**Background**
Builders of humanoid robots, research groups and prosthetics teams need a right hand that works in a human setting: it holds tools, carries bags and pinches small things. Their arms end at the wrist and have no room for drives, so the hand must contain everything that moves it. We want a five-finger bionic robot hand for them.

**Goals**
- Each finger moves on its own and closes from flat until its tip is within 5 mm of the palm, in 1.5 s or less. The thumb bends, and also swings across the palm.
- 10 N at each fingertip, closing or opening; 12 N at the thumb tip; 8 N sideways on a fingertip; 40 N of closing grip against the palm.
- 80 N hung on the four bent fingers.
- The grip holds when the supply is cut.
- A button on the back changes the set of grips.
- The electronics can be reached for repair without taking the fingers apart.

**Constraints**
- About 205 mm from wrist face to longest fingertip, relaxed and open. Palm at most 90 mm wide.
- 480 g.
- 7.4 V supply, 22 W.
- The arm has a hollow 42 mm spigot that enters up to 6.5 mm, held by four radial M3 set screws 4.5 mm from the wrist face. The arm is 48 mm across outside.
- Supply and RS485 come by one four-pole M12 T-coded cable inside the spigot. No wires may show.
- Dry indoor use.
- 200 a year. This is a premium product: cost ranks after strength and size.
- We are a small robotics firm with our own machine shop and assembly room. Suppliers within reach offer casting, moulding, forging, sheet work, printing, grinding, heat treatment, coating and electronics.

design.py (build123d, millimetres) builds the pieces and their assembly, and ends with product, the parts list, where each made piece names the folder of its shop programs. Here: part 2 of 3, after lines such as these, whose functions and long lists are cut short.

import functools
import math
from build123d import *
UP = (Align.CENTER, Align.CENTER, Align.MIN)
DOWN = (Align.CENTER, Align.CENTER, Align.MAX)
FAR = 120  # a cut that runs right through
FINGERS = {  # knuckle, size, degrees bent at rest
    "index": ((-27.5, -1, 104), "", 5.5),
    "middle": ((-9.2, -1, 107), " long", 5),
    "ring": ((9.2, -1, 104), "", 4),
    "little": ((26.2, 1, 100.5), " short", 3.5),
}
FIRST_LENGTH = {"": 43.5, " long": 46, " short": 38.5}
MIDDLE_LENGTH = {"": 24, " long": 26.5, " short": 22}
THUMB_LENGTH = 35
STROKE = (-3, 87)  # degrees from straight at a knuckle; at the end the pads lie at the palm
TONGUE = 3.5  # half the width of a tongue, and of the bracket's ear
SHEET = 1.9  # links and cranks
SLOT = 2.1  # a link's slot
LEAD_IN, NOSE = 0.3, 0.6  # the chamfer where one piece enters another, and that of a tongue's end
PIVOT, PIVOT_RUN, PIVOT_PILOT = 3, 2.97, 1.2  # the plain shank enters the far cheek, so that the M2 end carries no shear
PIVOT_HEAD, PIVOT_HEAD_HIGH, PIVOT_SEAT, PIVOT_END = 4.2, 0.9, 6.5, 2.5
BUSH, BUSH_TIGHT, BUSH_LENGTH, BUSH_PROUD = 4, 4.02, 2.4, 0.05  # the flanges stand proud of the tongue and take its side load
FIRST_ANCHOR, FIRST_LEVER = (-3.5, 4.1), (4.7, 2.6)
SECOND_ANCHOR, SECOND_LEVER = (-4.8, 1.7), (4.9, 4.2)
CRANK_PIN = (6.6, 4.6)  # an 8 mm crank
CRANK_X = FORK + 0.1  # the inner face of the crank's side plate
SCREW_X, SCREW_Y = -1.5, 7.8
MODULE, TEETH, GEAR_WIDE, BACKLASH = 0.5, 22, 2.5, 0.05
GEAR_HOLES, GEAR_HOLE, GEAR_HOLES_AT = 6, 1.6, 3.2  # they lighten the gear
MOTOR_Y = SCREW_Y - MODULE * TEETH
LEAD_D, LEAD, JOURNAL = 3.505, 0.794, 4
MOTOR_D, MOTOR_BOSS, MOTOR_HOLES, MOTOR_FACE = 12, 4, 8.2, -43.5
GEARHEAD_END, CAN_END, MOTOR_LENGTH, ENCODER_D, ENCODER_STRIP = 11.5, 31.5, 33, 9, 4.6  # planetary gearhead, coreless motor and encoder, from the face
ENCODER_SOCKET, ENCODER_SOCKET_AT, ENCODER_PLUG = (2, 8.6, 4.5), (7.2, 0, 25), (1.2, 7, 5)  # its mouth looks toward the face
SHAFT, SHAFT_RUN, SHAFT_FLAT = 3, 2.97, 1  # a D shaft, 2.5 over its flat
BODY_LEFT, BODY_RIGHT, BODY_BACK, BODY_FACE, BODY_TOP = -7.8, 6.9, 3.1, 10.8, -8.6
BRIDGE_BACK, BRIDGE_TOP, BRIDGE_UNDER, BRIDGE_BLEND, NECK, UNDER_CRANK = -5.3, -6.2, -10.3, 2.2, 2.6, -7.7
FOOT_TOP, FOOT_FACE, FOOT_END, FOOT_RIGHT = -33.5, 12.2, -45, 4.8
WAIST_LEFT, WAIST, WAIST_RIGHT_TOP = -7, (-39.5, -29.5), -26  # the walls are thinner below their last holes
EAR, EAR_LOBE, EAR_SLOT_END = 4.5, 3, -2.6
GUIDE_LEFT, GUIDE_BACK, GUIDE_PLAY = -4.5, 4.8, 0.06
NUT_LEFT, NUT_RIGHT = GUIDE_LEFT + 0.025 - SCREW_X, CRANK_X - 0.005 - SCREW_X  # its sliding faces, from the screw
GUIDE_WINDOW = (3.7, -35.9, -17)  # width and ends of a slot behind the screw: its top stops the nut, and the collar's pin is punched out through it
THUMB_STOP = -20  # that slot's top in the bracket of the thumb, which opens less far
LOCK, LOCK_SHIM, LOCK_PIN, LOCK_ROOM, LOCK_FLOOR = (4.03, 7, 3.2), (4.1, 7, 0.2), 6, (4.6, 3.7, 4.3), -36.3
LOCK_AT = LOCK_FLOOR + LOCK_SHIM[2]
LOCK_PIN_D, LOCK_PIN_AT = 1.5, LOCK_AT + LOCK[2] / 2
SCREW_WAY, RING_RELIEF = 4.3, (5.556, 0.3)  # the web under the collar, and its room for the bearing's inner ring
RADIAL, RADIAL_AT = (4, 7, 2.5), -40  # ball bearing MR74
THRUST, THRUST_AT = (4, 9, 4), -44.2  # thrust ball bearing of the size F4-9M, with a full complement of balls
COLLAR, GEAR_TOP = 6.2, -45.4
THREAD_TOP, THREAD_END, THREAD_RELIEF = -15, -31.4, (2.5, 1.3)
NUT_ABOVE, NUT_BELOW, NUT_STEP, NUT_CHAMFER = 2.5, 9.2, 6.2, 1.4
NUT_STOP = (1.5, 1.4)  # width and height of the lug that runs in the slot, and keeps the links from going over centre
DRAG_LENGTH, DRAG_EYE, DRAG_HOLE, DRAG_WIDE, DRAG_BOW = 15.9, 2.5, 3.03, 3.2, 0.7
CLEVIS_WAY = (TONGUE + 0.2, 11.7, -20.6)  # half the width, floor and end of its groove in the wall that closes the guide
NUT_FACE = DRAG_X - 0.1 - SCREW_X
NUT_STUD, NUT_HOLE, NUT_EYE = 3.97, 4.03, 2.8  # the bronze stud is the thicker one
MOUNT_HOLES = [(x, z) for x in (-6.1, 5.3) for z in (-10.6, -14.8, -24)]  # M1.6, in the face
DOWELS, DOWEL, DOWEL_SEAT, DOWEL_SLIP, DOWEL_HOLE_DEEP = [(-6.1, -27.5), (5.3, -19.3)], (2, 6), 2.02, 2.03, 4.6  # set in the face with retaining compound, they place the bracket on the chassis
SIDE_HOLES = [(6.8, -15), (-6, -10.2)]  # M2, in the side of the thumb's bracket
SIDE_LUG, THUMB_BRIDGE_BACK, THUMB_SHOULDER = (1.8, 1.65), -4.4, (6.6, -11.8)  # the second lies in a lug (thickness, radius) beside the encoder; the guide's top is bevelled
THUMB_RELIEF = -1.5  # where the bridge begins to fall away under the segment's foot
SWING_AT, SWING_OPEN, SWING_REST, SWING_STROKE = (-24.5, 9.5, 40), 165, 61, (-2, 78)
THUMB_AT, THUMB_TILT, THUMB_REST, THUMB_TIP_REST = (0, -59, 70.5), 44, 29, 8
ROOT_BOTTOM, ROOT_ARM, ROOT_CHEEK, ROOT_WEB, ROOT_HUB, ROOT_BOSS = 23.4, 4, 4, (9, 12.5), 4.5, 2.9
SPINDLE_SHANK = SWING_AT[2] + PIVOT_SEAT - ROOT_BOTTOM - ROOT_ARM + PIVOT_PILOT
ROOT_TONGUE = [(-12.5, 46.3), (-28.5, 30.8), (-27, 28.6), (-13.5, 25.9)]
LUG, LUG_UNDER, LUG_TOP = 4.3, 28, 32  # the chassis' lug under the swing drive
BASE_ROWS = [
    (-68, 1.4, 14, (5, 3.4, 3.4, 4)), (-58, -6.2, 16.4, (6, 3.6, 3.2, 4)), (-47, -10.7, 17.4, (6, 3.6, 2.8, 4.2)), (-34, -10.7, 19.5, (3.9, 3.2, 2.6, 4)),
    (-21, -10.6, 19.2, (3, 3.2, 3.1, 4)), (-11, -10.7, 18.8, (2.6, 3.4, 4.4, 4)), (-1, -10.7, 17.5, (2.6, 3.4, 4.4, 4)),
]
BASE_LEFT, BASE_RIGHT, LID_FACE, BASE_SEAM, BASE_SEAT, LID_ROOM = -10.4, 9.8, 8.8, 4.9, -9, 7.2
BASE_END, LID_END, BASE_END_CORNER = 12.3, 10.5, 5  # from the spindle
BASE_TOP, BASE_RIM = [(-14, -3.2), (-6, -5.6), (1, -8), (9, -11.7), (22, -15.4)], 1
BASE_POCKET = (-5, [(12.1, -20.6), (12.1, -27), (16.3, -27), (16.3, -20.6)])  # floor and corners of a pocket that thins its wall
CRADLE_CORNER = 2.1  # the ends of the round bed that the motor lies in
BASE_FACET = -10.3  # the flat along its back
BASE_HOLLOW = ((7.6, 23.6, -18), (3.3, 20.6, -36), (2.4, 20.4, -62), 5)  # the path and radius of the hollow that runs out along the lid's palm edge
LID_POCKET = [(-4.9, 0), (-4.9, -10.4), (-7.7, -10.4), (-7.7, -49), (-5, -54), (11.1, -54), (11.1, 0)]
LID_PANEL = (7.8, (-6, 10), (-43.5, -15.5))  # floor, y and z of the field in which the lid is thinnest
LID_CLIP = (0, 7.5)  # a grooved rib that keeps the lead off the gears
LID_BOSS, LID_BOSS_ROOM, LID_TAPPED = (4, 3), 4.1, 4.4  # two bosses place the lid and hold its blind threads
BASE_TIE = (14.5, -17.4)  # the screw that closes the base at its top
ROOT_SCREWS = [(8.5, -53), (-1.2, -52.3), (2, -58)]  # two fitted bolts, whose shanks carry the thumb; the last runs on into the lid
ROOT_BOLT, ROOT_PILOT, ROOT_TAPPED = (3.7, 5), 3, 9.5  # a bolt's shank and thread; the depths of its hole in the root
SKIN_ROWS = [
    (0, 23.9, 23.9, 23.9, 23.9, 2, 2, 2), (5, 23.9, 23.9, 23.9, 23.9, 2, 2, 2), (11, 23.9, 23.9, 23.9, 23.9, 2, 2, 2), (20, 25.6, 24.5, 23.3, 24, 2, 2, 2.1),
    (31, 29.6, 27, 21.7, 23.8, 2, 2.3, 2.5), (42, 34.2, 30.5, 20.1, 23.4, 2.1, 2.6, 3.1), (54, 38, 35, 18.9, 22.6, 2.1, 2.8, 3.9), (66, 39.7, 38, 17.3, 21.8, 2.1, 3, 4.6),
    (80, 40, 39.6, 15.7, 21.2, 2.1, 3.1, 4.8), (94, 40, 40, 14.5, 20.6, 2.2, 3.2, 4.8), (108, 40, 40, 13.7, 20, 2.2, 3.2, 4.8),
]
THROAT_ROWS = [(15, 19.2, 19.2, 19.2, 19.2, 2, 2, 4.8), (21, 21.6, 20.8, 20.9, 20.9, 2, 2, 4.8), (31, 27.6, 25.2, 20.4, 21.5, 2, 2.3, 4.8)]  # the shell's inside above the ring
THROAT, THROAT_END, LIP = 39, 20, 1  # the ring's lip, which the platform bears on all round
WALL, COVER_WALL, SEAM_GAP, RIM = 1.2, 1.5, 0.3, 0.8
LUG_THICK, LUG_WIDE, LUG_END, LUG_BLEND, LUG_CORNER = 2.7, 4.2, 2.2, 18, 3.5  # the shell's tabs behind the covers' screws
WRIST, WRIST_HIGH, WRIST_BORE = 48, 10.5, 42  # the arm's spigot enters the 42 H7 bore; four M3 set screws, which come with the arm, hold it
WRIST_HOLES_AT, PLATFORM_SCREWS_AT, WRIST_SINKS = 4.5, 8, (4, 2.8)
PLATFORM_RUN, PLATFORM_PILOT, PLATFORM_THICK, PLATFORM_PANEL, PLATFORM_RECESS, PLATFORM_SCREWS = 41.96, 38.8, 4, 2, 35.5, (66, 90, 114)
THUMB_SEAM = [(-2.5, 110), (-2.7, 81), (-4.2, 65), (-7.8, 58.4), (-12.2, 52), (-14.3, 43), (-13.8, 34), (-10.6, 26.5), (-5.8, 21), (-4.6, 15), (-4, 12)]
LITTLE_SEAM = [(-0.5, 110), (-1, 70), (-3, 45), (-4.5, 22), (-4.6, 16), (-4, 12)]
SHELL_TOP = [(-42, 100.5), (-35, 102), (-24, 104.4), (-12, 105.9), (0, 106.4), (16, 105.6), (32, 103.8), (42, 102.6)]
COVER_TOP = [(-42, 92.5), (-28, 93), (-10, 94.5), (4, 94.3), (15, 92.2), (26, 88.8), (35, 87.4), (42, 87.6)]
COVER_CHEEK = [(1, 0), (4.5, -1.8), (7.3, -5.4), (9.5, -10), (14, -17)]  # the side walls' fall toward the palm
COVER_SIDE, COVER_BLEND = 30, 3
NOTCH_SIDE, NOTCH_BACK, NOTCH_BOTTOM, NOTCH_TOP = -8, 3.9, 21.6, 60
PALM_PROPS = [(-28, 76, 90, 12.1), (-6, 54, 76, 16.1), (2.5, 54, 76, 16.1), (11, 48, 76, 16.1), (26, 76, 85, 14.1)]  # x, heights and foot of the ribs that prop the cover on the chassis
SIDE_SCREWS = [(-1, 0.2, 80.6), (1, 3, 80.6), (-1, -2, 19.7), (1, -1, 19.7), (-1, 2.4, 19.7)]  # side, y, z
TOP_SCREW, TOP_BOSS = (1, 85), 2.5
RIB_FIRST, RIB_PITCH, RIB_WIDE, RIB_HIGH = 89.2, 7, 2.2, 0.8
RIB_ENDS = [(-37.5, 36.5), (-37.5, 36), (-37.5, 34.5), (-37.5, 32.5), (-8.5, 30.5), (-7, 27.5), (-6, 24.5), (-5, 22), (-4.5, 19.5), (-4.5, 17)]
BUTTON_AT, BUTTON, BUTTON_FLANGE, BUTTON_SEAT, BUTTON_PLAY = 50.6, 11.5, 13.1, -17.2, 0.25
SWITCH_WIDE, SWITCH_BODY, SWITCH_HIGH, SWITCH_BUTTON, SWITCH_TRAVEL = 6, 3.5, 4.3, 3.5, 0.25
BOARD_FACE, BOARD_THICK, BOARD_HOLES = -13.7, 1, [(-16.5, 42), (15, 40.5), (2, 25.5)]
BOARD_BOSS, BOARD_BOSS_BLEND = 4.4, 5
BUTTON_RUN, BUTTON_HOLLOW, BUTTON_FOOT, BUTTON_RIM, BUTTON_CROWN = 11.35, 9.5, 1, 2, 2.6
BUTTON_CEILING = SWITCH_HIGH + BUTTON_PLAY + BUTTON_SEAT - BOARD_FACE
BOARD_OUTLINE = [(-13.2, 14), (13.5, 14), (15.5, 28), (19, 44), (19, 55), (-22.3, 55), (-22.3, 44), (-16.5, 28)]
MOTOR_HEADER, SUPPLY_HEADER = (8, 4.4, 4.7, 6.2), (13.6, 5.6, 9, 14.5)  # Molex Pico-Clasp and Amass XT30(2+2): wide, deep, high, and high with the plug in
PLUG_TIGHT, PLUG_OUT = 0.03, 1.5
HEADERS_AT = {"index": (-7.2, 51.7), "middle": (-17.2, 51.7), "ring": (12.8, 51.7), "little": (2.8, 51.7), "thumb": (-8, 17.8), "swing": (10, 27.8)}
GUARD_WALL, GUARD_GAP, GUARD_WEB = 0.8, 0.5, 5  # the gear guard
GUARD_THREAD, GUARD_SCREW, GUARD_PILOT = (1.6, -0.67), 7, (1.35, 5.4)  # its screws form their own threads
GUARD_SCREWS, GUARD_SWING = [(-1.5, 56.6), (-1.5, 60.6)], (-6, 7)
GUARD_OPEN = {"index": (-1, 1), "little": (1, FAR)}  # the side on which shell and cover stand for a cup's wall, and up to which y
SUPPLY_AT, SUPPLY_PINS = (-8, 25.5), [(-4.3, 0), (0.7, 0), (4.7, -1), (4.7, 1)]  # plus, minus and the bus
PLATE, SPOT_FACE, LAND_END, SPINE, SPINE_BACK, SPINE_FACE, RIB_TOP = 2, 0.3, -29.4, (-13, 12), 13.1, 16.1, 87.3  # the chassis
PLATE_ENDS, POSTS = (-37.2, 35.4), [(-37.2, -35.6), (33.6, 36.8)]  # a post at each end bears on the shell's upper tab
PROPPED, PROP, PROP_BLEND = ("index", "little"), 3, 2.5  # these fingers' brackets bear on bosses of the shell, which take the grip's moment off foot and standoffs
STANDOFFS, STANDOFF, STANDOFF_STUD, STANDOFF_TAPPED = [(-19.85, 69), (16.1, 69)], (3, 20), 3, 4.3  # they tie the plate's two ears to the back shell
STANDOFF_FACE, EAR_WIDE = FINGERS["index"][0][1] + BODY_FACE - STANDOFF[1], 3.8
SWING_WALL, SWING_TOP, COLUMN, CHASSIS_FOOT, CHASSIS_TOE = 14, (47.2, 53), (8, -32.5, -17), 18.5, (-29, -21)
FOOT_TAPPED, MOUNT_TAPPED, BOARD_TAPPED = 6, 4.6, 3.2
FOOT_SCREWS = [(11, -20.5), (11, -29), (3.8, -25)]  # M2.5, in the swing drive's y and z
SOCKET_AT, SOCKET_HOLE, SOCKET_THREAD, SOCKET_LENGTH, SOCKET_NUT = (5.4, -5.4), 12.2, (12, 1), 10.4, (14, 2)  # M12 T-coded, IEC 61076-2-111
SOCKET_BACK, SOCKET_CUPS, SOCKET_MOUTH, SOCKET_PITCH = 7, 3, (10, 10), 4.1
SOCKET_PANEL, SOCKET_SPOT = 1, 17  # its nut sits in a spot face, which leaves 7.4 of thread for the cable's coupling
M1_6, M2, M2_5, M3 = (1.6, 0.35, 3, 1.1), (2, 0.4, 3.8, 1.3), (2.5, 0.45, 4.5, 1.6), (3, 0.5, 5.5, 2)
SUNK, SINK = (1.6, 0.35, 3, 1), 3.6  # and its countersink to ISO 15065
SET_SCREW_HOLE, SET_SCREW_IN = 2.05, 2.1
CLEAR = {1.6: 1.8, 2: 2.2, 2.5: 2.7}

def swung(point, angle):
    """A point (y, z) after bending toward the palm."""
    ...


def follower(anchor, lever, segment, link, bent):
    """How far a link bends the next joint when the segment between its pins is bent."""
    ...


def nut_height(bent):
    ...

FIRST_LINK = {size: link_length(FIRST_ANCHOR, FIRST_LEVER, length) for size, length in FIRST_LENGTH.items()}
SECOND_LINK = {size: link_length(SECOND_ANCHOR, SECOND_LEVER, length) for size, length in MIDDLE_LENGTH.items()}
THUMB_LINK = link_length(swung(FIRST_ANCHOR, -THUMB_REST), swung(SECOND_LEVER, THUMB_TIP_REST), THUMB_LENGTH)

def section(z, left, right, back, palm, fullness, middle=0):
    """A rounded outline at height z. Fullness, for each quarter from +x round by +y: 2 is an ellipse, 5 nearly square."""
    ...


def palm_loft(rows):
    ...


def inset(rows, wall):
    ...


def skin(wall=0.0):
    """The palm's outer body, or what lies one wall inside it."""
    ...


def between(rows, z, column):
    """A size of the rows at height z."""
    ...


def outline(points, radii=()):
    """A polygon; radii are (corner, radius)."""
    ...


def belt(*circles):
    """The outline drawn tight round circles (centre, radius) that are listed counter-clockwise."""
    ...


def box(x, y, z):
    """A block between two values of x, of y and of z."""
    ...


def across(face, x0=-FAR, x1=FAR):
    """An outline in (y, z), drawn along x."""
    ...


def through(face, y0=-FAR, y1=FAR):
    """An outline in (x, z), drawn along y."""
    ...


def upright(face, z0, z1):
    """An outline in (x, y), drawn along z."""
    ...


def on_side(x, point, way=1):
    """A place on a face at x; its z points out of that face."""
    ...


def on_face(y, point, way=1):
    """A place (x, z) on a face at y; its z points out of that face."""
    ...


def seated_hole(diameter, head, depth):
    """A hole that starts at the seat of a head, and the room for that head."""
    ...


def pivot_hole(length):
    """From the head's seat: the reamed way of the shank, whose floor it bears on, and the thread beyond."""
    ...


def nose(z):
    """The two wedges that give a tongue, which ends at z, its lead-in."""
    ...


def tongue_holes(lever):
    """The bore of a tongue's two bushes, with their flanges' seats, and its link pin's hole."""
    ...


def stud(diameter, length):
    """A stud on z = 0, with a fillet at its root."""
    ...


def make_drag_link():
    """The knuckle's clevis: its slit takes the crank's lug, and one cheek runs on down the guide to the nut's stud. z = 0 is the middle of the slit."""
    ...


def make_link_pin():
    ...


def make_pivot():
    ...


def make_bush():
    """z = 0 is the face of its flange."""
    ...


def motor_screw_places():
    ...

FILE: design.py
def drive_bracket(thumb=False):
    """The frame of one drive: the ear that the digit turns on, the nut's guide, the screw's bearing seats and the motor's plate."""
    left, right, rear = BODY_LEFT, BODY_RIGHT, THUMB_BRIDGE_BACK if thumb else BRIDGE_BACK
    shoulder = [(BODY_FACE, THUMB_SHOULDER[1]), (THUMB_SHOULDER[0], BODY_TOP)] if thumb else [(BODY_FACE, BODY_TOP)]
    side = [(NECK, BODY_TOP), (NECK, BRIDGE_TOP), (rear, BRIDGE_TOP), (rear, BRIDGE_UNDER), (BODY_BACK, BRIDGE_UNDER),
            (BODY_BACK, MOTOR_FACE), (MOTOR_Y, MOTOR_FACE), (MOTOR_Y, FOOT_END), (FOOT_FACE, FOOT_END), (FOOT_FACE, FOOT_TOP), (BODY_FACE, FOOT_TOP), *shoulder]
    ear = belt(((0, 0), EAR), (FIRST_ANCHOR, EAR_LOBE), ((rear + 1, BRIDGE_TOP - 0.3), 1), ((NECK - 1, BRIDGE_TOP - 0.3), 1))
    half, back, high = LOCK_ROOM
    with BuildPart() as bracket:
        add(across(outline(side, [(0, 2), (4, BRIDGE_BLEND), (5, 1), (10, 1)]), left, right))
        add(across(ear, -TONGUE, TONGUE))
        add(box((FOOT_RIGHT, FAR), (-FAR, FAR), (-FAR, WAIST_RIGHT_TOP)), mode=Mode.SUBTRACT)
        add(box((-FAR, WAIST_LEFT), (-FAR, FAR), WAIST), mode=Mode.SUBTRACT)
        add([box((TONGUE, FAR), (-FAR, 0), (BRIDGE_UNDER - 1, 0)), box((TONGUE, FAR), (-FAR, FAR), (UNDER_CRANK, 0))], mode=Mode.SUBTRACT)
        with Locations((SCREW_X, MOTOR_Y, FOOT_END)):
            Cylinder(SCREW_X - left - 0.1, MOTOR_FACE - FOOT_END, align=UP)
        # The nut's guide, which the chassis closes, and the room for the lock collar.
        add(through(outline([(GUIDE_LEFT, 0), (GUIDE_LEFT, LOCK_FLOOR + 2), (CRANK_X, LOCK_FLOOR + 2), (CRANK_X, 0)], [(1, 1), (2, 1)]), GUIDE_BACK, FAR), mode=Mode.SUBTRACT)
        with Locations(on_side(0, swung(CRANK_PIN, STROKE[1]))):  # room for the clevis at the end of its stroke
            Hole(DRAG_EYE + 0.25, FAR)
        add(box((-SLOT / 2, SLOT / 2), (-FAR, FAR), (EAR_SLOT_END, FAR)), mode=Mode.SUBTRACT)
        with BuildSketch(on_face(SCREW_Y - back, (SCREW_X, LOCK_FLOOR + high / 2))):
            RectangleRounded(2 * half, high, 1.05)
        extrude(amount=FAR, mode=Mode.SUBTRACT)
        wide, low, top = GUIDE_WINDOW
        top = THUMB_STOP if thumb else top
        with BuildSketch(on_face(0, (SCREW_X, (low + top) / 2))):
            RectangleRounded(wide, top - low, 1.05)
        extrude(amount=SCREW_Y, mode=Mode.SUBTRACT)
        # Bearing seats, from below: MR74 in a 7 H7 bore, and the thrust bearing's washer on the face under it.
        with Locations((SCREW_X, SCREW_Y, FOOT_END)):
            Cylinder(SCREW_WAY / 2, LOCK_FLOOR - FOOT_END + 1, align=UP, mode=Mode.SUBTRACT)
            Cylinder(RING_RELIEF[0] / 2, RADIAL_AT + RADIAL[2] + RING_RELIEF[1] - FOOT_END, align=UP, mode=Mode.SUBTRACT)
            Cylinder(RADIAL[1] / 2, RADIAL_AT + RADIAL[2] - FOOT_END, align=UP, mode=Mode.SUBTRACT)
            Cylinder(THRUST[1] / 2 + 0.15, THRUST_AT + THRUST[2] - FOOT_END, align=UP, mode=Mode.SUBTRACT)
        with BuildSketch(Plane.XY.offset(FOOT_END)):
            with Locations((SCREW_X, SCREW_Y + 1.5)):
                RectangleRounded(6, 13.6, 1.65)
        extrude(amount=THRUST_AT + THRUST[2] - FOOT_END, mode=Mode.SUBTRACT)
        with BuildSketch(Plane.XY.offset(FOOT_END)):  # the motor slides in from the back
            with Locations((SCREW_X, MOTOR_Y - 5)):
                SlotCenterToCenter(10, MOTOR_BOSS + 0.06, rotation=90)
        extrude(amount=2, mode=Mode.SUBTRACT)
        with Locations(*motor_screw_places()):
            CounterSinkHole(CLEAR[1.6] / 2, SINK / 2, 2, 90)
        add(nose(FIRST_ANCHOR[1] + EAR_LOBE), mode=Mode.SUBTRACT)
        tongue_holes(FIRST_ANCHOR)
        if thumb:
            (thick, radius), (near, far) = SIDE_LUG, SIDE_HOLES
            add(across(belt((far, radius), ((rear + 0.4, BRIDGE_TOP - radius - 0.2), radius)), left, left + thick))
            add(across(outline([(THUMB_RELIEF, BRIDGE_TOP), (NECK + 2, BODY_TOP), (NECK + 2, 0), (THUMB_RELIEF, 0)]), -FAR, -TONGUE), mode=Mode.SUBTRACT)
            with Locations(on_side(left, near, -1)):
                Hole(M2[0] / 2, GUIDE_LEFT - left)
            with Locations(on_side(left, far, -1)):
                Hole(M2[0] / 2, thick)
        else:
            add(box((-FAR, -TONGUE), (-FAR, 0), (BRIDGE_UNDER - 1, 0)), mode=Mode.SUBTRACT)
            with Locations(*[on_face(BODY_FACE, point) for point in DOWELS]):
                Hole(DOWEL_SEAT / 2, DOWEL_HOLE_DEEP)
            with Locations(*[on_face(BODY_FACE, point) for point in MOUNT_HOLES]):
                Hole(M1_6[0] / 2, MOUNT_TAPPED)
    return bracket.part


def make_knuckle_bracket():
    return drive_bracket()


def make_thumb_bracket():
    return drive_bracket(thumb=True)


def d_shape(diameter):
    with BuildSketch() as shape:
        Circle(diameter / 2)
        with Locations((0, SHAFT_FLAT - (SHAFT - diameter) / 2)):
            Rectangle(SHAFT, SHAFT, align=(Align.CENTER, Align.MIN), mode=Mode.SUBTRACT)
    return shape.face()


def make_lead_screw():
    relief = THREAD_END - THREAD_RELIEF[1]
    steps = [(LEAD_D, THREAD_END, THREAD_TOP), (THREAD_RELIEF[0], relief, THREAD_END), (JOURNAL, THRUST_AT, relief), (COLLAR, GEAR_TOP, THRUST_AT)]
    with BuildPart() as screw:
        for diameter, low, high in steps:
            with Locations((0, 0, low)):
                Cylinder(diameter / 2, high - low, align=UP)
        chamfer(screw.edges().group_by(Axis.Z)[-1], 0.5)
        chamfer(screw.edges().filter_by_position(Axis.Z, relief - 0.01, relief + 0.01).sort_by(SortBy.LENGTH)[-1], 0.2)
        add(upright(d_shape(SHAFT_RUN), GEAR_TOP - GEAR_WIDE, GEAR_TOP))
        with Locations(on_face(0, (0, LOCK_PIN_AT))):
            Hole(LOCK_PIN_D / 2)
    return screw.part


def make_nut():
    """A block that slides in the guide, with a stud for the drag link; its origin is at the stud's height."""
    half = SCREW_Y - GUIDE_BACK - GUIDE_PLAY
    with BuildPart() as nut:
        add(box((NUT_LEFT, NUT_RIGHT), (-half, half), (-NUT_BELOW, NUT_ABOVE)))
        chamfer(nut.edges().filter_by(Axis.Z).group_by(Axis.X)[0], NUT_CHAMFER)
        add(box((NUT_FACE, FAR), (-FAR, FAR), (-NUT_STEP, FAR)), mode=Mode.SUBTRACT)
        add(box((-NUT_STOP[0] / 2, NUT_STOP[0] / 2), (-half - NUT_STOP[1], -half), (-NUT_BELOW, -NUT_STEP)))
        with Locations(on_side(NUT_FACE, (0, 0))):
            add(stud(NUT_STUD, NUT_RIGHT - NUT_FACE))
        Hole(LEAD_D / 2)
    return nut.part


def make_gear():
    """Involute, 20 degrees, with a D bore."""
    pitch = MODULE * TEETH / 2
    base, root, tip = pitch * math.cos(math.radians(20)), pitch - 1.25 * MODULE, pitch + MODULE

    def flank(radius, way):
        lean = math.acos(min(base / radius, 1))
        angle = (math.pi * MODULE / 2 - BACKLASH) / (2 * pitch) + math.tan(math.radians(20)) - math.radians(20) - math.tan(lean) + lean
        return Vector(radius * math.cos(angle), way * radius * math.sin(angle))

    tooth = [Edge.make_line(flank(root, -1), flank(base, -1)), Edge.make_three_point_arc(flank(base, -1), flank(pitch, -1), flank(tip, -1)),
             Edge.make_three_point_arc(flank(tip, -1), (tip, 0), flank(tip, 1)), Edge.make_three_point_arc(flank(tip, 1), flank(pitch, 1), flank(base, 1)),
             Edge.make_line(flank(base, 1), flank(root, 1)), Edge.make_line(flank(root, 1), flank(root, -1).rotate(Axis.Z, 360 / TEETH))]
    with BuildPart() as gear:
        extrude(Face(Wire([edge.rotate(Axis.Z, k * 360 / TEETH) for k in range(TEETH) for edge in tooth])), GEAR_WIDE)
        extrude(d_shape(SHAFT), GEAR_WIDE, mode=Mode.SUBTRACT)
        with PolarLocations(GEAR_HOLES_AT, GEAR_HOLES):
            Hole(GEAR_HOLE / 2)
    return gear.part


def make_motor():
    """Gearhead, coreless motor and encoder as sold, with the socket for its lead; its face is z = 0."""
    with BuildPart() as motor:
        for diameter, length in ((MOTOR_D, CAN_END), (ENCODER_D, MOTOR_LENGTH)):
            Cylinder(diameter / 2, length, align=UP)
            chamfer(motor.edges().group_by(Axis.Z)[-1], 0.4)
        chamfer(motor.edges().group_by(Axis.Z)[0], 0.4)
        Cylinder(MOTOR_BOSS / 2, 1.2, align=DOWN)
        with Locations((0, 0, GEARHEAD_END)):
            Torus(MOTOR_D / 2, 0.15, mode=Mode.SUBTRACT)
        add(box((0, ENCODER_SOCKET_AT[0]), (-ENCODER_STRIP / 2, ENCODER_STRIP / 2), (ENCODER_SOCKET_AT[2] + ENCODER_SOCKET[2], CAN_END + 0.8)))
        with Locations(ENCODER_SOCKET_AT):
            Box(*ENCODER_SOCKET, align=UP)
            Box(*ENCODER_PLUG[:2], ENCODER_PLUG[2] - PLUG_OUT, align=UP, mode=Mode.SUBTRACT)
        Hole(SHAFT / 2 + 0.03, 5)
        with Locations(*[(way * MOTOR_HOLES / 2, 0) for way in (-1, 1)]):
            Hole(M1_6[0] / 2, 3.2)
    return motor.part


def make_encoder_plug():
    """z = 0 is the mouth of its socket."""
    thick, wide, long = ENCODER_PLUG
    with BuildPart() as part, Locations((0, 0, -PLUG_OUT)):
        Box(thick, wide + PLUG_TIGHT, long, align=UP)
        Box(thick, ENCODER_SOCKET[1], PLUG_OUT, align=UP)
    return part.part


def make_motor_shaft():
    with BuildPart() as shaft:
        add(upright(d_shape(SHAFT_RUN), GEAR_TOP - GEAR_WIDE - MOTOR_FACE, GEAR_TOP - MOTOR_FACE))
        with Locations((0, 0, 4.95)):
            Cylinder(SHAFT_RUN / 2, 4.95 + MOTOR_FACE - GEAR_TOP, align=DOWN)
    return shaft.part


def ring(bore, outside, high, low=0.0):
    with BuildPart() as part:
        with Locations((0, 0, low)):
            Cylinder(outside / 2, high - low, align=UP)
        Hole(bore / 2)
    return part.part


def make_bearing_outer():
    return ring(5.1, RADIAL[1], RADIAL[2])


def make_bearing_inner():
    return ring(RADIAL[0], 5, RADIAL[2])


def make_thrust_housing_washer():
    return ring(THRUST[0] + 0.2, THRUST[1], THRUST[2], THRUST[2] - 1.2)


def make_thrust_shaft_washer():
    with BuildPart() as washer:
        add(ring(THRUST[0], THRUST[1], 1.2))
        add(ring(THRUST[0] + 0.2, THRUST[1] - 0.6, THRUST[2] - 1.23, 1.2))
    return washer.part


def make_lock_collar():
    with BuildPart() as collar:
        add(ring(*LOCK))
        with Locations(on_face(0, (0, LOCK_PIN_AT - LOCK_AT))):
            Hole(LOCK_PIN_D / 2)
    return collar.part


def make_lock_shim():
    return ring(*LOCK_SHIM)


# ---- Thumb

SWING_FRAME = Location(Plane(SWING_AT, x_dir=(0, 0, 1), z_dir=(math.cos(math.radians(SWING_OPEN)), math.sin(math.radians(SWING_OPEN)), 0)))
IN_ROOT = Pos(THUMB_AT) * Rot(THUMB_TILT, 0, 0)  # the thumb's drive, as the root sees it


def root_side(play=0.0):
    """The root's web and tongue from the side."""
    top = SWING_AT[2] + CRANK_X + ROOT_CHEEK
    points = [(9, top), (-ROOT_WEB[1] + 1.4, top), *ROOT_TONGUE, (-ROOT_WEB[0], ROOT_BOTTOM), (9, ROOT_BOTTOM)]
    face = outline(points, [(3, 1.7), (4, 1.7), (5, 5)])
    return Face(face.outer_wire().offset_2d(play)) if play else face


def make_thumb_root():
    """The fork that swings on the spindle. Its upper cheek is the swing drive's crank, and its tongue carries the thumb's base."""
    cheek, arm = SWING_AT[2] + CRANK_X, ROOT_BOTTOM + ROOT_ARM
    left, right, web, pin = BODY_LEFT, BASE_SEAM, -ROOT_WEB[0], (-CRANK_PIN[0], -CRANK_PIN[1])
    fork = belt(((0, 0), ROOT_HUB), (pin, ROOT_BOSS), ((left + 1, web - 1), 1), ((right - 1, web - 1), 1), ((right - 1, -5), 1))
    with BuildPart() as root:
        add(across(root_side()))
        add(upright(fork.fuse(outline([(left, -6), (left, -40), (right, -40), (right, -6)])).clean().face(), 0, FAR), mode=Mode.INTERSECT)
        add(across(outline([(web, arm), (FAR, arm), (FAR, cheek), (web, cheek)], [(0, 1.05), (3, 1.05)])), mode=Mode.SUBTRACT)
        with Locations((0, 0, SWING_AT[2] + PIVOT_SEAT)):
            pivot_hole(SPINDLE_SHANK)
        with Locations((*pin, cheek + ROOT_CHEEK)):
            CounterSinkHole(PIVOT / 2, PIVOT / 2 + LEAD_IN, ROOT_CHEEK + 1, 90)
        with Locations(*[IN_ROOT * on_side(left, point, -1) for point in ROOT_SCREWS[:-1]]):
            CounterBoreHole(M2[0] / 2, PIVOT / 2, ROOT_PILOT, ROOT_TAPPED)
        with Locations(IN_ROOT * on_side(right, ROOT_SCREWS[-1])):
            CounterBoreHole(CLEAR[2] / 2, LID_BOSS_ROOM / 2, LID_BOSS[1] + 0.1, FAR)
    return root.part


@functools.cache
def base_body():
    half, middle = (BASE_RIGHT - BASE_LEFT) / 2, (BASE_RIGHT + BASE_LEFT) / 2
    top = Edge.make_spline([Vector(*p) for p in BASE_TOP])
    above = Face(Wire([top, *Wire.make_polygon([BASE_TOP[-1], (BASE_TOP[-1][0], 9), (BASE_TOP[0][0], 9), BASE_TOP[0]], close=False).edges()]))
    with BuildPart() as body:
        rings = [section(z, half, half, (palm - back) / 2, (palm - back) / 2, fullness, (palm + back) / 2) for z, back, palm, fullness in BASE_ROWS]
        add(Solid.make_loft(rings).moved(Pos(middle, 0, 0)))
        add(across(above), mode=Mode.SUBTRACT)
        fillet(body.faces().sort_by(Axis.Z)[-1].edges(), BASE_RIM)
        add(box((-FAR, LID_FACE), (BASE_FACET, FAR), (-FAR, FAR)), mode=Mode.INTERSECT)
        *points, radius = BASE_HOLLOW
        path = Edge.make_three_point_arc(*points)
        sweep(Face(Wire.make_circle(radius, Plane(path @ 0, z_dir=path % 0))), path, mode=Mode.SUBTRACT)
    return body.part


def outboard(end):
    """All that lies further from the spindle than end, and above the root's underside."""
    bottom = ROOT_BOTTOM - 0.5
    return across(outline([(-end, FAR), (-end, bottom), (-FAR, bottom), (-FAR, FAR)], [(1, BASE_END_CORNER)])).moved(IN_ROOT.inverse())


def make_thumb_base():
    """A tub that the drive lies in; its inner wall closes the nut's guide."""
    bed = MOTOR_D / 2 + 0.25
    end = GEAR_TOP - GEAR_WIDE - 1.2
    top, rear, foot = BRIDGE_UNDER + 0.9, THUMB_BRIDGE_BACK - 0.5, FOOT_FACE + 0.3
    room = [(rear, 0), (rear, top), (MOTOR_Y, top), (MOTOR_Y, end - 3), (SCREW_Y + bed, end - 3), (SCREW_Y + bed, FOOT_END + 1.5),
            (foot, FOOT_END + 4.5), (foot, FOOT_TOP + 1), (BODY_FACE, FOOT_TOP + 3.5), (BODY_FACE, 0)]
    cradle = belt(((SCREW_X, MOTOR_Y), bed), ((FAR, MOTOR_Y), bed))
    half, floor, low = CLEVIS_WAY
    with BuildPart() as motor_room:
        add(upright(cradle, end - 1.6, top + 1))
        fillet(motor_room.edges().filter_by(Axis.Z, reverse=True), CRADLE_CORNER)
    with BuildPart() as base:
        add(base_body())
        add(outboard(BASE_END), mode=Mode.INTERSECT)
        add(box((BASE_SEAM, FAR), (-FAR, FAR), (-FAR, FAR)), mode=Mode.SUBTRACT)
        add(across(outline(room, [(5, 2.05), (7, 2.05)]), BODY_LEFT, FAR), mode=Mode.SUBTRACT)
        add(motor_room.part, mode=Mode.SUBTRACT)
        add(across(belt((SIDE_HOLES[1], 2.05), ((MOTOR_Y + 1, top - 2), 2.05), ((rear + 1.5, BRIDGE_TOP - 1.2), 2.05)), BODY_LEFT, FAR), mode=Mode.SUBTRACT)
        add(across(outline([(0, 0), (0, low - 2), (BODY_FACE, low - 2), (floor, low), (floor, 0)]), -half, FAR), mode=Mode.SUBTRACT)
        add(across(outline(BASE_POCKET[1], [(k, 2.05) for k in range(4)]), BASE_POCKET[0], FAR), mode=Mode.SUBTRACT)
        add(across(root_side(0.2), BODY_LEFT, FAR).moved(IN_ROOT.inverse()), mode=Mode.SUBTRACT)
        with Locations(*[on_side(BASE_SEAT, point, -1) for point in (*SIDE_HOLES, BASE_TIE, ROOT_SCREWS[-1])]):
            seated_hole(CLEAR[2], M2[2], 20)
        with Locations(*[on_side(BASE_SEAT, point, -1) for point in ROOT_SCREWS[:-1]]):
            seated_hole(PIVOT, PIVOT_HEAD, 2)
        with Locations(on_side(BASE_SEAM, BASE_TIE)):
            Hole(LID_BOSS_ROOM / 2, LID_BOSS[1] + 0.1)
    return base.part


def lid_boss_places():
    return [on_side(BASE_SEAM - LID_BOSS[1], point, -1) for point in (BASE_TIE, ROOT_SCREWS[-1])]

def make_thumb_lid():
    end = GEAR_TOP - GEAR_WIDE
    with BuildPart() as lid:
        add(base_body())
        add(outboard(LID_END), mode=Mode.INTERSECT)
        add(box((-FAR, BASE_SEAM), (-FAR, FAR), (-FAR, FAR)), mode=Mode.SUBTRACT)
        add(across(outline(LID_POCKET, [(k, 2.1) for k in range(2, 6)]), 0, LID_ROOM), mode=Mode.SUBTRACT)
        floor, (back, palm), (low, high) = LID_PANEL
        add(across(outline([(back, low), (palm, low), (palm, high), (back, high)], [(k, 2.1) for k in range(4)]), 0, floor), mode=Mode.SUBTRACT)
        add(box((BASE_SEAM, LID_ROOM), LID_CLIP, (end - 1, FOOT_END + 1)))
        with BuildSketch(Plane.YZ):  # the lead's way past the gears to the root
            SlotArc(Edge.make_three_point_arc((2.5, end + 5.5), (6, end - 4.3), (14, end - 13.8)), 2.6)
        extrude(amount=LID_ROOM, mode=Mode.SUBTRACT)
        with Locations(*lid_boss_places()):
            Cylinder(LID_BOSS[0] / 2, LID_BOSS[1], align=DOWN)
            CounterSinkHole(M2[0] / 2, M2[0] / 2 + LEAD_IN, LID_TAPPED, 90)
    return lid.part


# ---- Palm


def curve_region(points, *corners):
    """What a curve through points encloses with some corners."""
    curve = Edge.make_spline([Vector(*p) for p in points])
    return Face(Wire([curve, *Wire.make_polygon([points[-1], *corners, points[0]], close=False).edges()]))


def back_region(gap=0.0):
    """All that lies behind the two seams, and the wrist's ring."""
    halves = []
    for seam, x in ((THUMB_SEAM, (-FAR, 0)), (LITTLE_SEAM, (0, FAR))):
        points = [(y + gap, z) for y, z in seam]
        foot = (points[-1][0] + 2, WRIST_HIGH + gap)
        halves.append(across(curve_region(points, foot, (FAR, foot[1]), (FAR, -1), (-FAR, -1), (-FAR, points[0][1])), *x))
    return halves


def lug_face(side, z):
    return between(SKIN_ROWS, z, 1 if side < 0 else 2) - COVER_WALL + 0.1


def lugs(play=0.0, beside=0.0, beyond=0.0):
    half = LUG_WIDE / 2 + beside
    return [box(sorted((side * (lug_face(side, z) - 5), side * (lug_face(side, z) + play))), (-8, y + LUG_END + beyond), (z - half, z + half)) for side, y, z in SIDE_SCREWS]


def side_screw_places():
    return [on_side(side * (lug_face(side, z) + COVER_WALL), (y, z), side) for side, y, z in SIDE_SCREWS]


def top_screw_place():
    return on_face(between(SKIN_ROWS, TOP_SCREW[1], 4), TOP_SCREW)


def round_wrist(angle, z, radius=WRIST / 2):
    return Rot(0, 0, angle) * on_side(radius, (0, z))


def prop_places():
    return [Pos(FINGERS[name][0]) * on_face(BRIDGE_BACK, (0, (BRIDGE_UNDER + BRIDGE_TOP) / 2), -1) for name in PROPPED]


def make_back_shell():
    """Milled in one with the wrist's ring."""
    with BuildPart() as room:
        add(palm_loft(THROAT_ROWS + inset(SKIN_ROWS[5:], WALL)))
        with Locations(*[on_face(0, (side * (lug_face(side, z) - LUG_THICK + LUG_BLEND), z)) for side, _, z in SIDE_SCREWS if z > THROAT_END]):
            Cylinder(LUG_BLEND, FAR, mode=Mode.SUBTRACT)
        fillet(room.edges(Select.LAST), LUG_CORNER)
        with Locations(*[on_face(BOARD_FACE, point, -1) for point in BOARD_HOLES]):
            Cone(BOARD_BOSS / 2, BOARD_BOSS / 2 + 2, 10, align=UP, mode=Mode.SUBTRACT)
        lowest = room.edges(Select.LAST).filter_by_position(Axis.Z, 0, THROAT_ROWS[-1][0]).filter_by(GeomType.CIRCLE, reverse=True)
        fillet([edge for edge in lowest if edge.bounding_box().max.Y < BOARD_FACE - 1], BOARD_BOSS_BLEND)  # only a long, thick cutter reaches past the ring
        with Locations(*[on_face(STANDOFF_FACE, point, -1) for point in STANDOFFS]):
            Cone(BOARD_BOSS / 2, BOARD_BOSS / 2 + 2, 10, align=UP, mode=Mode.SUBTRACT)
        with Locations(*prop_places()):
            Cone(PROP / 2, PROP / 2 + 2, 10, align=UP, mode=Mode.SUBTRACT)
        fillet(room.edges(Select.LAST).filter_by(GeomType.BSPLINE), PROP_BLEND)
        with Locations(on_face(BUTTON_SEAT, (0, BUTTON_AT), -1)):
            Cone(BUTTON_FLANGE / 2 + 0.5, BUTTON_FLANGE / 2 + 8, 3, align=UP, mode=Mode.SUBTRACT)
    with BuildPart() as keep:
        add(back_region() + lugs())
        with Locations(on_face(BOARD_FACE, BOARD_HOLES[0])):
            Cylinder(BOARD_BOSS / 2 + 0.8, 2.5)
    with BuildPart() as shell:
        add(skin())
        add(through(curve_region(SHELL_TOP, (SHELL_TOP[-1][0], FAR), (SHELL_TOP[0][0], FAR))), mode=Mode.SUBTRACT)
        fillet(shell.faces().sort_by(Axis.Z)[-1].edges(), RIM)
        add(room.part, mode=Mode.SUBTRACT)
        add(keep.part, mode=Mode.INTERSECT)
        Cylinder(WRIST / 2, WRIST_HIGH, align=UP)
        Cylinder(THROAT / 2, THROAT_END, align=UP, mode=Mode.SUBTRACT)
        Cylinder(WRIST_BORE / 2, WRIST_HIGH - LIP, align=UP, mode=Mode.SUBTRACT)
        Cone(WRIST_BORE / 2 + 0.5, WRIST_BORE / 2 - 0.5, 1, align=UP, mode=Mode.SUBTRACT)
        with Locations(on_face(BUTTON_SEAT, (0, BUTTON_AT))):
            Hole(BUTTON / 2, 4)
        with Locations(*[on_face(BOARD_FACE, point) for point in BOARD_HOLES]):
            Hole(M1_6[0] / 2, BOARD_TAPPED)
        with Locations(*[on_face(STANDOFF_FACE, point) for point in STANDOFFS]):
            Hole(M2[0] / 2, STANDOFF_TAPPED)
        with Locations(*[round_wrist(90 * k, WRIST_HOLES_AT) for k in range(4)]):
            CounterSinkHole(M3[0] / 2, WRIST_SINKS[0] / 2, 4, 90)
        with Locations(*[round_wrist(angle, PLATFORM_SCREWS_AT) for angle in PLATFORM_SCREWS]):
            CounterSinkHole(M2[0] / 2, WRIST_SINKS[1] / 2, 4, 90)
        with Locations(*side_screw_places()):
            Hole(M1_6[0] / 2, 6.8)
    return shell.part


def palm_ribs():
    """Flat bands with round ends that arch over the palm, the lower ones more tightly."""
    with BuildPart() as ribs:
        for k, (start, end) in enumerate(RIB_ENDS):
            xs = [start + RIB_WIDE / 2 + (end - start - RIB_WIDE) * i / 5 for i in range(6)]
            line = Edge.make_spline([Vector(x, RIB_FIRST - k * RIB_PITCH - x**2 / (700 if x < 0 else 280 - 18 * k)) for x in xs])
            with BuildSketch(mode=Mode.PRIVATE) as band:
                SlotArc(line, RIB_WIDE)
            add(through(band.face(), 8, FAR))
        add(skin(-RIB_HIGH), mode=Mode.INTERSECT)
        add(skin(COVER_WALL / 2), mode=Mode.SUBTRACT)
    return ribs.part


def make_palm_cover():
    """One wall round the palm and both edges, with the window that the thumb's root swings in."""
    top = curve_region(COVER_TOP, (COVER_TOP[-1][0], FAR), (COVER_TOP[0][0], FAR))
    notch = outline([(-FAR, NOTCH_BOTTOM), (NOTCH_SIDE, NOTCH_BOTTOM), (NOTCH_SIDE, NOTCH_TOP), (-FAR, NOTCH_TOP)], [(1, 4), (2, 10)])
    with BuildPart() as above:
        add(through(top))
        for x, high in (((-FAR, -COVER_SIDE), SHELL_TOP[0][1] + 0.4), ((COVER_SIDE, FAR), SHELL_TOP[-1][1] + 0.2)):
            fall = [(y, high + dz) for y, dz in COVER_CHEEK]
            add(across(curve_region(fall, (fall[-1][0], 0), (-20, 0), (-20, high)), *x), mode=Mode.SUBTRACT)
    with BuildPart() as room:
        add(skin(COVER_WALL))
        with Locations(top_screw_place() * Pos(0, 0, -TOP_BOSS)):
            Cylinder(3, 5, align=UP, mode=Mode.SUBTRACT)
        for x, low, high, foot in PALM_PROPS:
            add(box((x - COVER_WALL / 2, x + COVER_WALL / 2), (foot, FAR), (low, high)), mode=Mode.SUBTRACT)
    with BuildPart() as cover:
        add(skin())
        add(above.part, mode=Mode.SUBTRACT)
        creases = [edge for edge in cover.edges() if edge.bounding_box().size.Y < 0.6 and edge.center().Y > 0 and abs(edge.center().X) > COVER_SIDE + 1]
        fillet(creases, COVER_BLEND)
        fillet([edge for edge in cover.faces().sort_by(SortBy.AREA)[-1].edges() if edge.bounding_box().min.Z > NOTCH_TOP and edge.bounding_box().max.Y > 0], RIM)
        for cut in (room.part, *back_region(SEAM_GAP), *lugs(0.05, 0.7, SEAM_GAP), through(notch, NOTCH_BACK, FAR)):
            add(cut, mode=Mode.SUBTRACT)
        add(palm_ribs())
        with Locations(*side_screw_places(), top_screw_place()):
            CounterSinkHole(CLEAR[1.6] / 2, SINK / 2, 3, 90)
    return cover.part


def make_button():
    """A clear red cap over the switch and the lamp; z = 0 is its flange's seat in the shell."""
    ceiling, rim = BUTTON_CEILING, BUTTON_RUN / 2
    with BuildPart() as button:
        with BuildSketch(Plane.XZ):
            with BuildLine():
                Polyline((0, ceiling), (BUTTON_HOLLOW / 2, ceiling), (BUTTON_HOLLOW / 2, -BUTTON_FOOT), (BUTTON_FLANGE / 2, -BUTTON_FOOT), (BUTTON_FLANGE / 2, 0), (rim, 0), (rim, BUTTON_RIM))
                TangentArc((0, BUTTON_CROWN), (rim, BUTTON_RIM), tangent=(1, 0))
                Line((0, BUTTON_CROWN), (0, ceiling))
            make_face()
        revolve(axis=Axis.Z)
    return button.part


def foot_screw_places():
    return [Pos(*tuple((SWING_FRAME * Pos(0, *point)).position)[:2], WRIST_HIGH - PLATFORM_PANEL) * Rot(180, 0, 0) for point in FOOT_SCREWS]


def make_wrist_platform():
    # A stepped disc, bonded into the ring against its lip; the rim takes the ends of three set screws, which clock it, and stops the arm's spigot
    bottom = WRIST_HIGH - PLATFORM_THICK
    with BuildPart() as platform:
        with Locations((0, 0, bottom)):
            for diameter, high in ((PLATFORM_RUN, PLATFORM_THICK - LIP), (PLATFORM_PILOT, PLATFORM_THICK)):
                Cylinder(diameter / 2, high, align=UP)
                chamfer(platform.edges().group_by(Axis.Z)[-1], LEAD_IN)
            Cylinder(PLATFORM_RECESS / 2, PLATFORM_THICK - PLATFORM_PANEL, align=UP, mode=Mode.SUBTRACT)
        with Locations(SOCKET_AT):
            Hole(SOCKET_HOLE / 2, FAR)  # for the connector's M12 x 1 thread
            Cylinder(SOCKET_SPOT / 2, WRIST_HIGH - SOCKET_PANEL, align=UP, mode=Mode.SUBTRACT)
        with Locations(*foot_screw_places()):
            Hole(CLEAR[2.5] / 2, PLATFORM_PANEL + 1)
        with Locations(*[round_wrist(angle, PLATFORM_SCREWS_AT, WRIST_BORE / 2) for angle in PLATFORM_SCREWS]):
            Hole(SET_SCREW_HOLE / 2, SET_SCREW_IN + 0.1)
    return platform.part


def make_chassis():
    """A plate that carries the four fingers and closes their guides, on a column that carries the thumb."""
    height = SWING_AT[2]
    column_back, column_far, column_near = COLUMN
    lands = [(x + BODY_LEFT - 0.3, x + BODY_RIGHT + 0.3, y + BODY_FACE, z + LAND_END, z + BODY_TOP) for (x, y, z), _, _ in FINGERS.values()]
    index, middle, third, little = lands
    face = index[2] + PLATE
    plate = [(PLATE_ENDS[0], index[3]), (little[0] - 0.3, third[3]), (little[0] - 0.3, third[4]), (middle[1], third[4]), (middle[1], middle[4]), (middle[0], middle[4]), (middle[0], index[4]), (PLATE_ENDS[0], index[4])]
    step = [(SPINE[0], little[3]), (PLATE_ENDS[1], little[3]), (PLATE_ENDS[1], little[4]), (third[1] + 0.4, little[4]), (third[1] + 0.4, RIB_TOP), (SPINE[0], RIB_TOP)]
    lug = belt(((0, 0), LUG), ((column_back + 1.2, column_near - 1.2), 1), ((SWING_WALL - 1.2, column_near - 1.2), 1), ((BODY_FACE + 1, BODY_TOP - 1.6), 1))
    with BuildPart() as lower:  # about the swing drive: x is up
        add(box((LUG_TOP - height, SWING_TOP[1] - height), (BODY_FACE, SWING_WALL), (column_far, BODY_TOP)))
        add(box((WRIST_HIGH - height, LUG_TOP - height), (column_back, SWING_WALL), (column_far, column_near)))
        add(box((WRIST_HIGH - height, CHASSIS_FOOT - height), (1, SWING_WALL), CHASSIS_TOE))
        add(across(lug, LUG_UNDER - height, LUG_TOP - height))
        with Locations(on_side(LUG_UNDER - height, (0, 0), -1)):
            CounterSinkHole(BUSH / 2, BUSH / 2 + LEAD_IN, FAR, 90)
        with Locations(*[on_side(WRIST_HIGH - height, point, -1) for point in FOOT_SCREWS]):
            Hole(M2_5[0] / 2, FOOT_TAPPED)
    with BuildPart() as chassis:
        add(through(outline(plate, [(0, 2), (3, 1.65), (6, 1.65)]), index[2], face + SPOT_FACE))
        add(through(outline(step, [(1, 4), (4, 1.65), (5, 4)]), little[2], little[2] + PLATE + SPOT_FACE))
        half, floor, low = CLEVIS_WAY
        groove = through(outline([(-half, 0), (-half, low), (half, low), (half, 0)], [(1, 1.65), (2, 1.65)]), 0, floor)
        add([groove.moved(Pos(at)) for at, _, _ in FINGERS.values()], mode=Mode.SUBTRACT)
        for x, land, (_, y, z) in zip(POSTS, (index, little), SIDE_SCREWS):
            add(box(x, (y + LUG_END, land[2]), (z - LUG_WIDE / 2, z + LUG_WIDE / 2)))
        for x, z in STANDOFFS:
            add(through(belt(((x, z), EAR_WIDE / 2), ((x, index[3] + EAR_WIDE / 2), EAR_WIDE / 2)), index[2], face + SPOT_FACE))
            with Locations(on_face(face, (x, z))):
                Hole(CLEAR[2] / 2, PLATE + 1)
        add(box(SPINE, (face, SPINE_FACE), (SWING_TOP[1] + 10, index[3] + 1.5)))
        add(box(SPINE, (SPINE_BACK, SPINE_FACE), (SWING_TOP[0], index[3])))
        add(box((SPINE[0], SPINE[0] + 6), (SPINE_FACE, SPINE_FACE + 1.6), SWING_TOP))
        add(lower.part.moved(SWING_FRAME))
        with Locations(top_screw_place() * Pos(0, 0, -TOP_BOSS)):
            Cylinder(2.4, 5, align=DOWN)
            Hole(M1_6[0] / 2, MOUNT_TAPPED)
        brackets = (SWING_FRAME, *(Pos(at) for at, _, _ in FINGERS.values()))
        with Locations(*[frame * on_face(BODY_FACE + PLATE, point) for frame in brackets for point in MOUNT_HOLES]):
            seated_hole(CLEAR[1.6], M1_6[2], PLATE + 0.1)
        with Locations(*[frame * on_face(BODY_FACE, point) for frame in brackets for point in DOWELS]):
            Cylinder(DOWEL_SLIP / 2, 7, align=UP, mode=Mode.SUBTRACT)
        with Locations(*guard_screw_places()):
            Hole(CLEAR[1.6] / 2, SPINE_FACE - SPINE_BACK)
    return chassis.part


def guard_screw_places():
    return [on_face(SPINE_FACE, point) for point in GUARD_SCREWS]


def make_gear_guard():
    """A cup under each finger's spur pair, and a channel over the swing's, keep the leads off the teeth; the leads run in the lanes between the cups."""
    inner = MODULE * (TEETH + 2) / 2 + GUARD_GAP
    outer, floor = inner + GUARD_WALL, GEAR_TOP - GEAR_WIDE - GUARD_GAP
    under = floor - GUARD_WALL
    index, middle, third, little = cups = [Vector(at) + (SCREW_X, 0, 0) for at, _, _ in FINGERS.values()]

    def plan(radius, closed):
        """Round the pair, or open toward the palm."""
        return belt(((0, MOTOR_Y), radius), ((0, SCREW_Y if closed else FAR), radius))

    with BuildPart() as guard:
        for name, at in zip(FINGERS, cups):
            closed = name == "index"  # it looks out through the thumb's window
            with BuildPart(mode=Mode.PRIVATE) as cup:
                add(upright(plan(outer, closed), under, FOOT_END))
                add(upright(plan(inner, closed), floor, 0), mode=Mode.SUBTRACT)
                if name in GUARD_OPEN:
                    side, front = GUARD_OPEN[name]
                    add(box(sorted((0, side * FAR)), (-FAR, front), (-FAR, 0)), mode=Mode.SUBTRACT)
                    add(upright(plan(inner - 1, True), under, floor))
                if not closed:
                    add(box((-FAR, FAR), (SPINE_BACK - at.Y, 2 * FAR), (-FAR, 0)), mode=Mode.SUBTRACT)
            add(cup.part.moved(Pos(at)))
        for left, right in ((index, middle), (third, little)):
            add(box((left.X + inner, right.X - inner), (GUARD_WEB, SPINE_BACK), (max(left.Z, right.Z) + under, max(left.Z, right.Z) + floor + 0.3)))
        add(box((middle.X + inner, third.X - inner), (GUARD_WEB, SPINE_BACK), (third.Z + under, GUARD_SCREWS[-1][1] + 1.9)))
        with BuildPart(mode=Mode.PRIVATE) as channel:  # about the swing drive: x is up
            add(box((SCREW_X - outer, SCREW_X + outer), GUARD_SWING, (under, MOTOR_FACE)))
            add(box((SCREW_X - inner, SCREW_X + inner), GUARD_SWING, (floor, 0)), mode=Mode.SUBTRACT)
            add(box((SCREW_X + outer, little.Z + floor - SWING_AT[2]), (MOTOR_Y, GUARD_SWING[1]), (under, floor + GUARD_WALL)))
        add(channel.part.moved(SWING_FRAME))
        with Locations(*[on_face(SPINE_BACK, point) for point in GUARD_SCREWS]):
            Hole(GUARD_PILOT[0] / 2, GUARD_PILOT[1])
    return guard.part


def make_board():
    """The bare board, in the hand's x and z; its top is toward the back shell."""
    with BuildPart() as board:
        extrude(outline(BOARD_OUTLINE), BOARD_THICK)
        with Locations(*BOARD_HOLES):
            Hole(CLEAR[1.6] / 2)
    return board.part


# ---- Other bought parts


def make_switch():
    with BuildPart() as body:
        Box(SWITCH_WIDE, SWITCH_WIDE, SWITCH_BODY, align=UP)
        with GridLocations(7.5, 4.5, 2, 2):
            Box(1.5, 0.7, 0.3, align=UP)
        with Locations((0, 0, SWITCH_BODY)):
            Hole(SWITCH_BUTTON / 2 + 0.05, 1.3)
    return body.part


def make_switch_plunger():
    with BuildPart() as plunger, Locations((0, 0, SWITCH_HIGH)):
        Cylinder(SWITCH_BUTTON / 2, SWITCH_HIGH - SWITCH_BODY + 1, align=DOWN)
    return plunger.part


def make_socket():
    """The M12 panel connector, with pins because the host feeds it; its flange bears on z = 0 and the host's cable comes from +z."""
    bore, deep = SOCKET_MOUTH
    with BuildPart() as socket:
        with Locations((0, 0, -SOCKET_BACK)):
            Cylinder(SOCKET_THREAD[0] / 2, SOCKET_LENGTH + SOCKET_BACK, align=UP)
        Cylinder(SOCKET_NUT[0] / 2, 2, align=DOWN)
        with Locations((0, 0, SOCKET_LENGTH)):
            Hole(bore / 2, deep)
        with Locations((0, 0, SOCKET_LENGTH - deep)), GridLocations(SOCKET_PITCH, SOCKET_PITCH, 2, 2):
            Cylinder(0.75, deep - 2, align=UP)
        with Locations((0, 0, -SOCKET_BACK)), GridLocations(SOCKET_PITCH, SOCKET_PITCH, 2, 2):
            Cylinder(1, SOCKET_CUPS, align=DOWN)
    return socket.part


def make_socket_nut():
    with BuildPart() as nut:
        with BuildSketch(Plane.XY.offset(SOCKET_PANEL)):
            RegularPolygon(SOCKET_NUT[0] / 2, 6, major_radius=False)
            Circle(SOCKET_THREAD[0] / 2, mode=Mode.SUBTRACT)
        extrude(amount=SOCKET_NUT[1])
    return nut.part


def header(size):
    """A shrouded socket on the board, whose face is z = 0."""
    wide, deep, high, _ = size
    with BuildPart() as part:
        Box(wide, deep, high, align=UP)
        with Locations((0, 0, 1.2)):
            Box(wide - 1.2, deep - 1.2, high, align=UP, mode=Mode.SUBTRACT)
        with Locations((0, -deep / 2, 1.2)):  # the keyway
            Box(2, 1.4, high, align=UP, mode=Mode.SUBTRACT)
    return part.part


def plug(size):
    wide, deep, high, mated = size
    with BuildPart() as part:
        with Locations((0, 0, 1.2)):
            Box(wide - 1.2 + PLUG_TIGHT, deep - 1.2, mated - 1.2, align=UP)
        with Locations((0, 0, high)):
            Box(wide, deep - 1.2, mated - high, align=UP)
        with Locations((0, 0.5 - deep / 2, 1.2)):
            Box(2, 1, mated - 1.2, align=UP)
    return part.part


def make_motor_header():
    return header(MOTOR_HEADER)


def make_motor_plug():
    return plug(MOTOR_HEADER)


def make_supply_header():
    return header(SUPPLY_HEADER)


def make_supply_plug():
    return plug(SUPPLY_HEADER)


def make_screw(size, length):
    """Slotted; z = 0 is the face that bears, or a countersunk head's top."""
    thread, pitch, head, high = size
    top = 0 if size is SUNK else high
    with BuildPart() as screw:
        if size is SUNK:
            Cone(thread / 2, SINK / 2, high, align=DOWN)
            Cylinder(head / 2, high, align=DOWN, mode=Mode.INTERSECT)
        else:
            Cylinder(head / 2, high, align=UP)
            fillet(screw.edges().group_by(Axis.Z)[-1], high / 3)
        Cylinder(thread / 2, length, align=DOWN)
        chamfer(screw.edges().group_by(Axis.Z)[0], pitch / 2)
        with Locations((0, 0, top)):
            Box(2 * head, thread / 4 + 0.05, 0.8 * high, mode=Mode.SUBTRACT)
    return screw.part


def make_standoff():
    """M2, male and female; z = 0 is the shoulder over its stud."""
    flats, length = STANDOFF
    with BuildPart() as standoff:
        with BuildSketch():
            RegularPolygon(flats / 2, 6, major_radius=False, rotation=30)
        extrude(amount=length)
        Cylinder(M2[0] / 2, STANDOFF_STUD, align=DOWN)
        with Locations((0, 0, length)):
            Hole(M2[0] / 2, STANDOFF_STUD + 2)
    return standoff.part


def make_set_screw():
    """ISO 4026 M2 x 5; z = 0 is its top."""
    with BuildPart() as screw:
        Cylinder(M2[0] / 2, 5, align=DOWN)
        chamfer(screw.edges().group_by(Axis.Z)[0], 0.25)
        with BuildSketch():
            RegularPolygon(0.45, 6, major_radius=False)
        extrude(amount=-1.9, mode=Mode.SUBTRACT)
    return screw.part


# ---- Where the pieces stand

DIGITS = [*FINGERS, "thumb"]
DRIVES = [*DIGITS, "swing"]
SIZE = {name: size for name, (_, size, _) in FINGERS.items()}
BENT = {**{name: bent for name, (_, _, bent) in FINGERS.items()}, "thumb": THUMB_REST, "swing": SWING_REST}
ROOT = Pos(*SWING_AT[:2], 0) * Rot(0, 0, SWING_OPEN - SWING_REST + 90)
BASE = {**{name: Pos(at) for name, (at, _, _) in FINGERS.items()}, "thumb": ROOT * IN_ROOT, "swing": SWING_FRAME}
FIRST = {name: BASE[name] * Rot(-BENT[name], 0, 0) for name in DRIVES}
MIDDLE, TIP = {}, {}
for name, size in SIZE.items():
    second = follower(FIRST_ANCHOR, FIRST_LEVER, FIRST_LENGTH[size], FIRST_LINK[size], BENT[name])
    third = follower(SECOND_ANCHOR, SECOND_LEVER, MIDDLE_LENGTH[size], SECOND_LINK[size], second)
    MIDDLE[name] = FIRST[name] * Pos(0, 0, FIRST_LENGTH[size]) * Rot(-second, 0, 0)
    TIP[name] = MIDDLE[name] * Pos(0, 0, MIDDLE_LENGTH[size]) * Rot(-third, 0, 0)
TIP["thumb"] = FIRST["thumb"] * Pos(0, 0, THUMB_LENGTH) * Rot(-follower(FIRST_ANCHOR, SECOND_LEVER, THUMB_LENGTH, THUMB_LINK, THUMB_REST), 0, 0)
# Pins. The thumb has one link, from its bracket to its tip.
FIRST_FROM = {name: BASE[name] * Pos(0, *FIRST_ANCHOR) for name in DIGITS}
FIRST_TO = {**{name: MIDDLE[name] * Pos(0, *FIRST_LEVER) for name in FINGERS}, "thumb": TIP["thumb"] * Pos(0, *SECOND_LEVER)}
SECOND_FROM = {name: FIRST[name] * Pos(0, 0, FIRST_LENGTH[size]) * Pos(0, *SECOND_ANCHOR) for name, size in SIZE.items()}
SECOND_TO = {name: TIP[name] * Pos(0, *SECOND_LEVER) for name in FINGERS}
CRANK = {name: FIRST[name] * Pos(0, *CRANK_PIN) for name in DRIVES}
STUD = {name: BASE[name] * Pos(0, SCREW_Y, nut_height(BENT[name])) for name in DRIVES}
SCREW = {name: BASE[name] * Pos(SCREW_X, SCREW_Y, 0) for name in DRIVES}
MOTOR = {name: BASE[name] * Pos(SCREW_X, MOTOR_Y, MOTOR_FACE) for name in DRIVES}
MOTOR_TURN = {name: 180 if name in ("ring", "little", "swing") else 0 for name in DRIVES}  # so that each lead leaves toward a free lane
ENCODER = {name: MOTOR[name] * Rot(0, 0, MOTOR_TURN[name]) * Pos(ENCODER_SOCKET_AT) for name in DRIVES}
HINGES = [*[BASE[name] for name in DIGITS], *MIDDLE.values(), *TIP.values()]
BOARD = on_face(BOARD_FACE + BOARD_THICK, (0, 0), -1)
SWITCH = on_face(BOARD_FACE, (0, BUTTON_AT), -1)
HEADER = {name: on_face(BOARD_FACE + BOARD_THICK, at) for name, at in HEADERS_AT.items()}
SUPPLY = on_face(BOARD_FACE + BOARD_THICK, SUPPLY_AT)
SOCKET = Pos(*SOCKET_AT, WRIST_HIGH) * Rot(180, 0, 0)


def way(frame, *direction):
    """A direction of a frame, in the hand's axes."""
    return [round(v, 6) for v in (frame * Pos(*direction)).position - frame.position]


def spot(frame, *point):
    return [round(v, 4) for v in (frame * Pos(*point or (0, 0, 0))).position]


def linked(start, end, x=-SHEET / 2):
    """A flat link's place between two pins."""
    return Location(Plane(spot(start, x, 0, 0), x_dir=end.position - start.position, z_dir=way(start, 1, 0, 0)))


def side(frame, x, point=(0, 0), facing=1):
    return frame * on_side(x, point, facing)


def of_size(size):
    return [name for name in FINGERS if SIZE[name] == size]


if __name__ == "__main__":
    bush, short_pin, pivot, gear, drag_link = make_bush(), make_link_pin(), make_pivot(), make_gear(), make_drag_link()
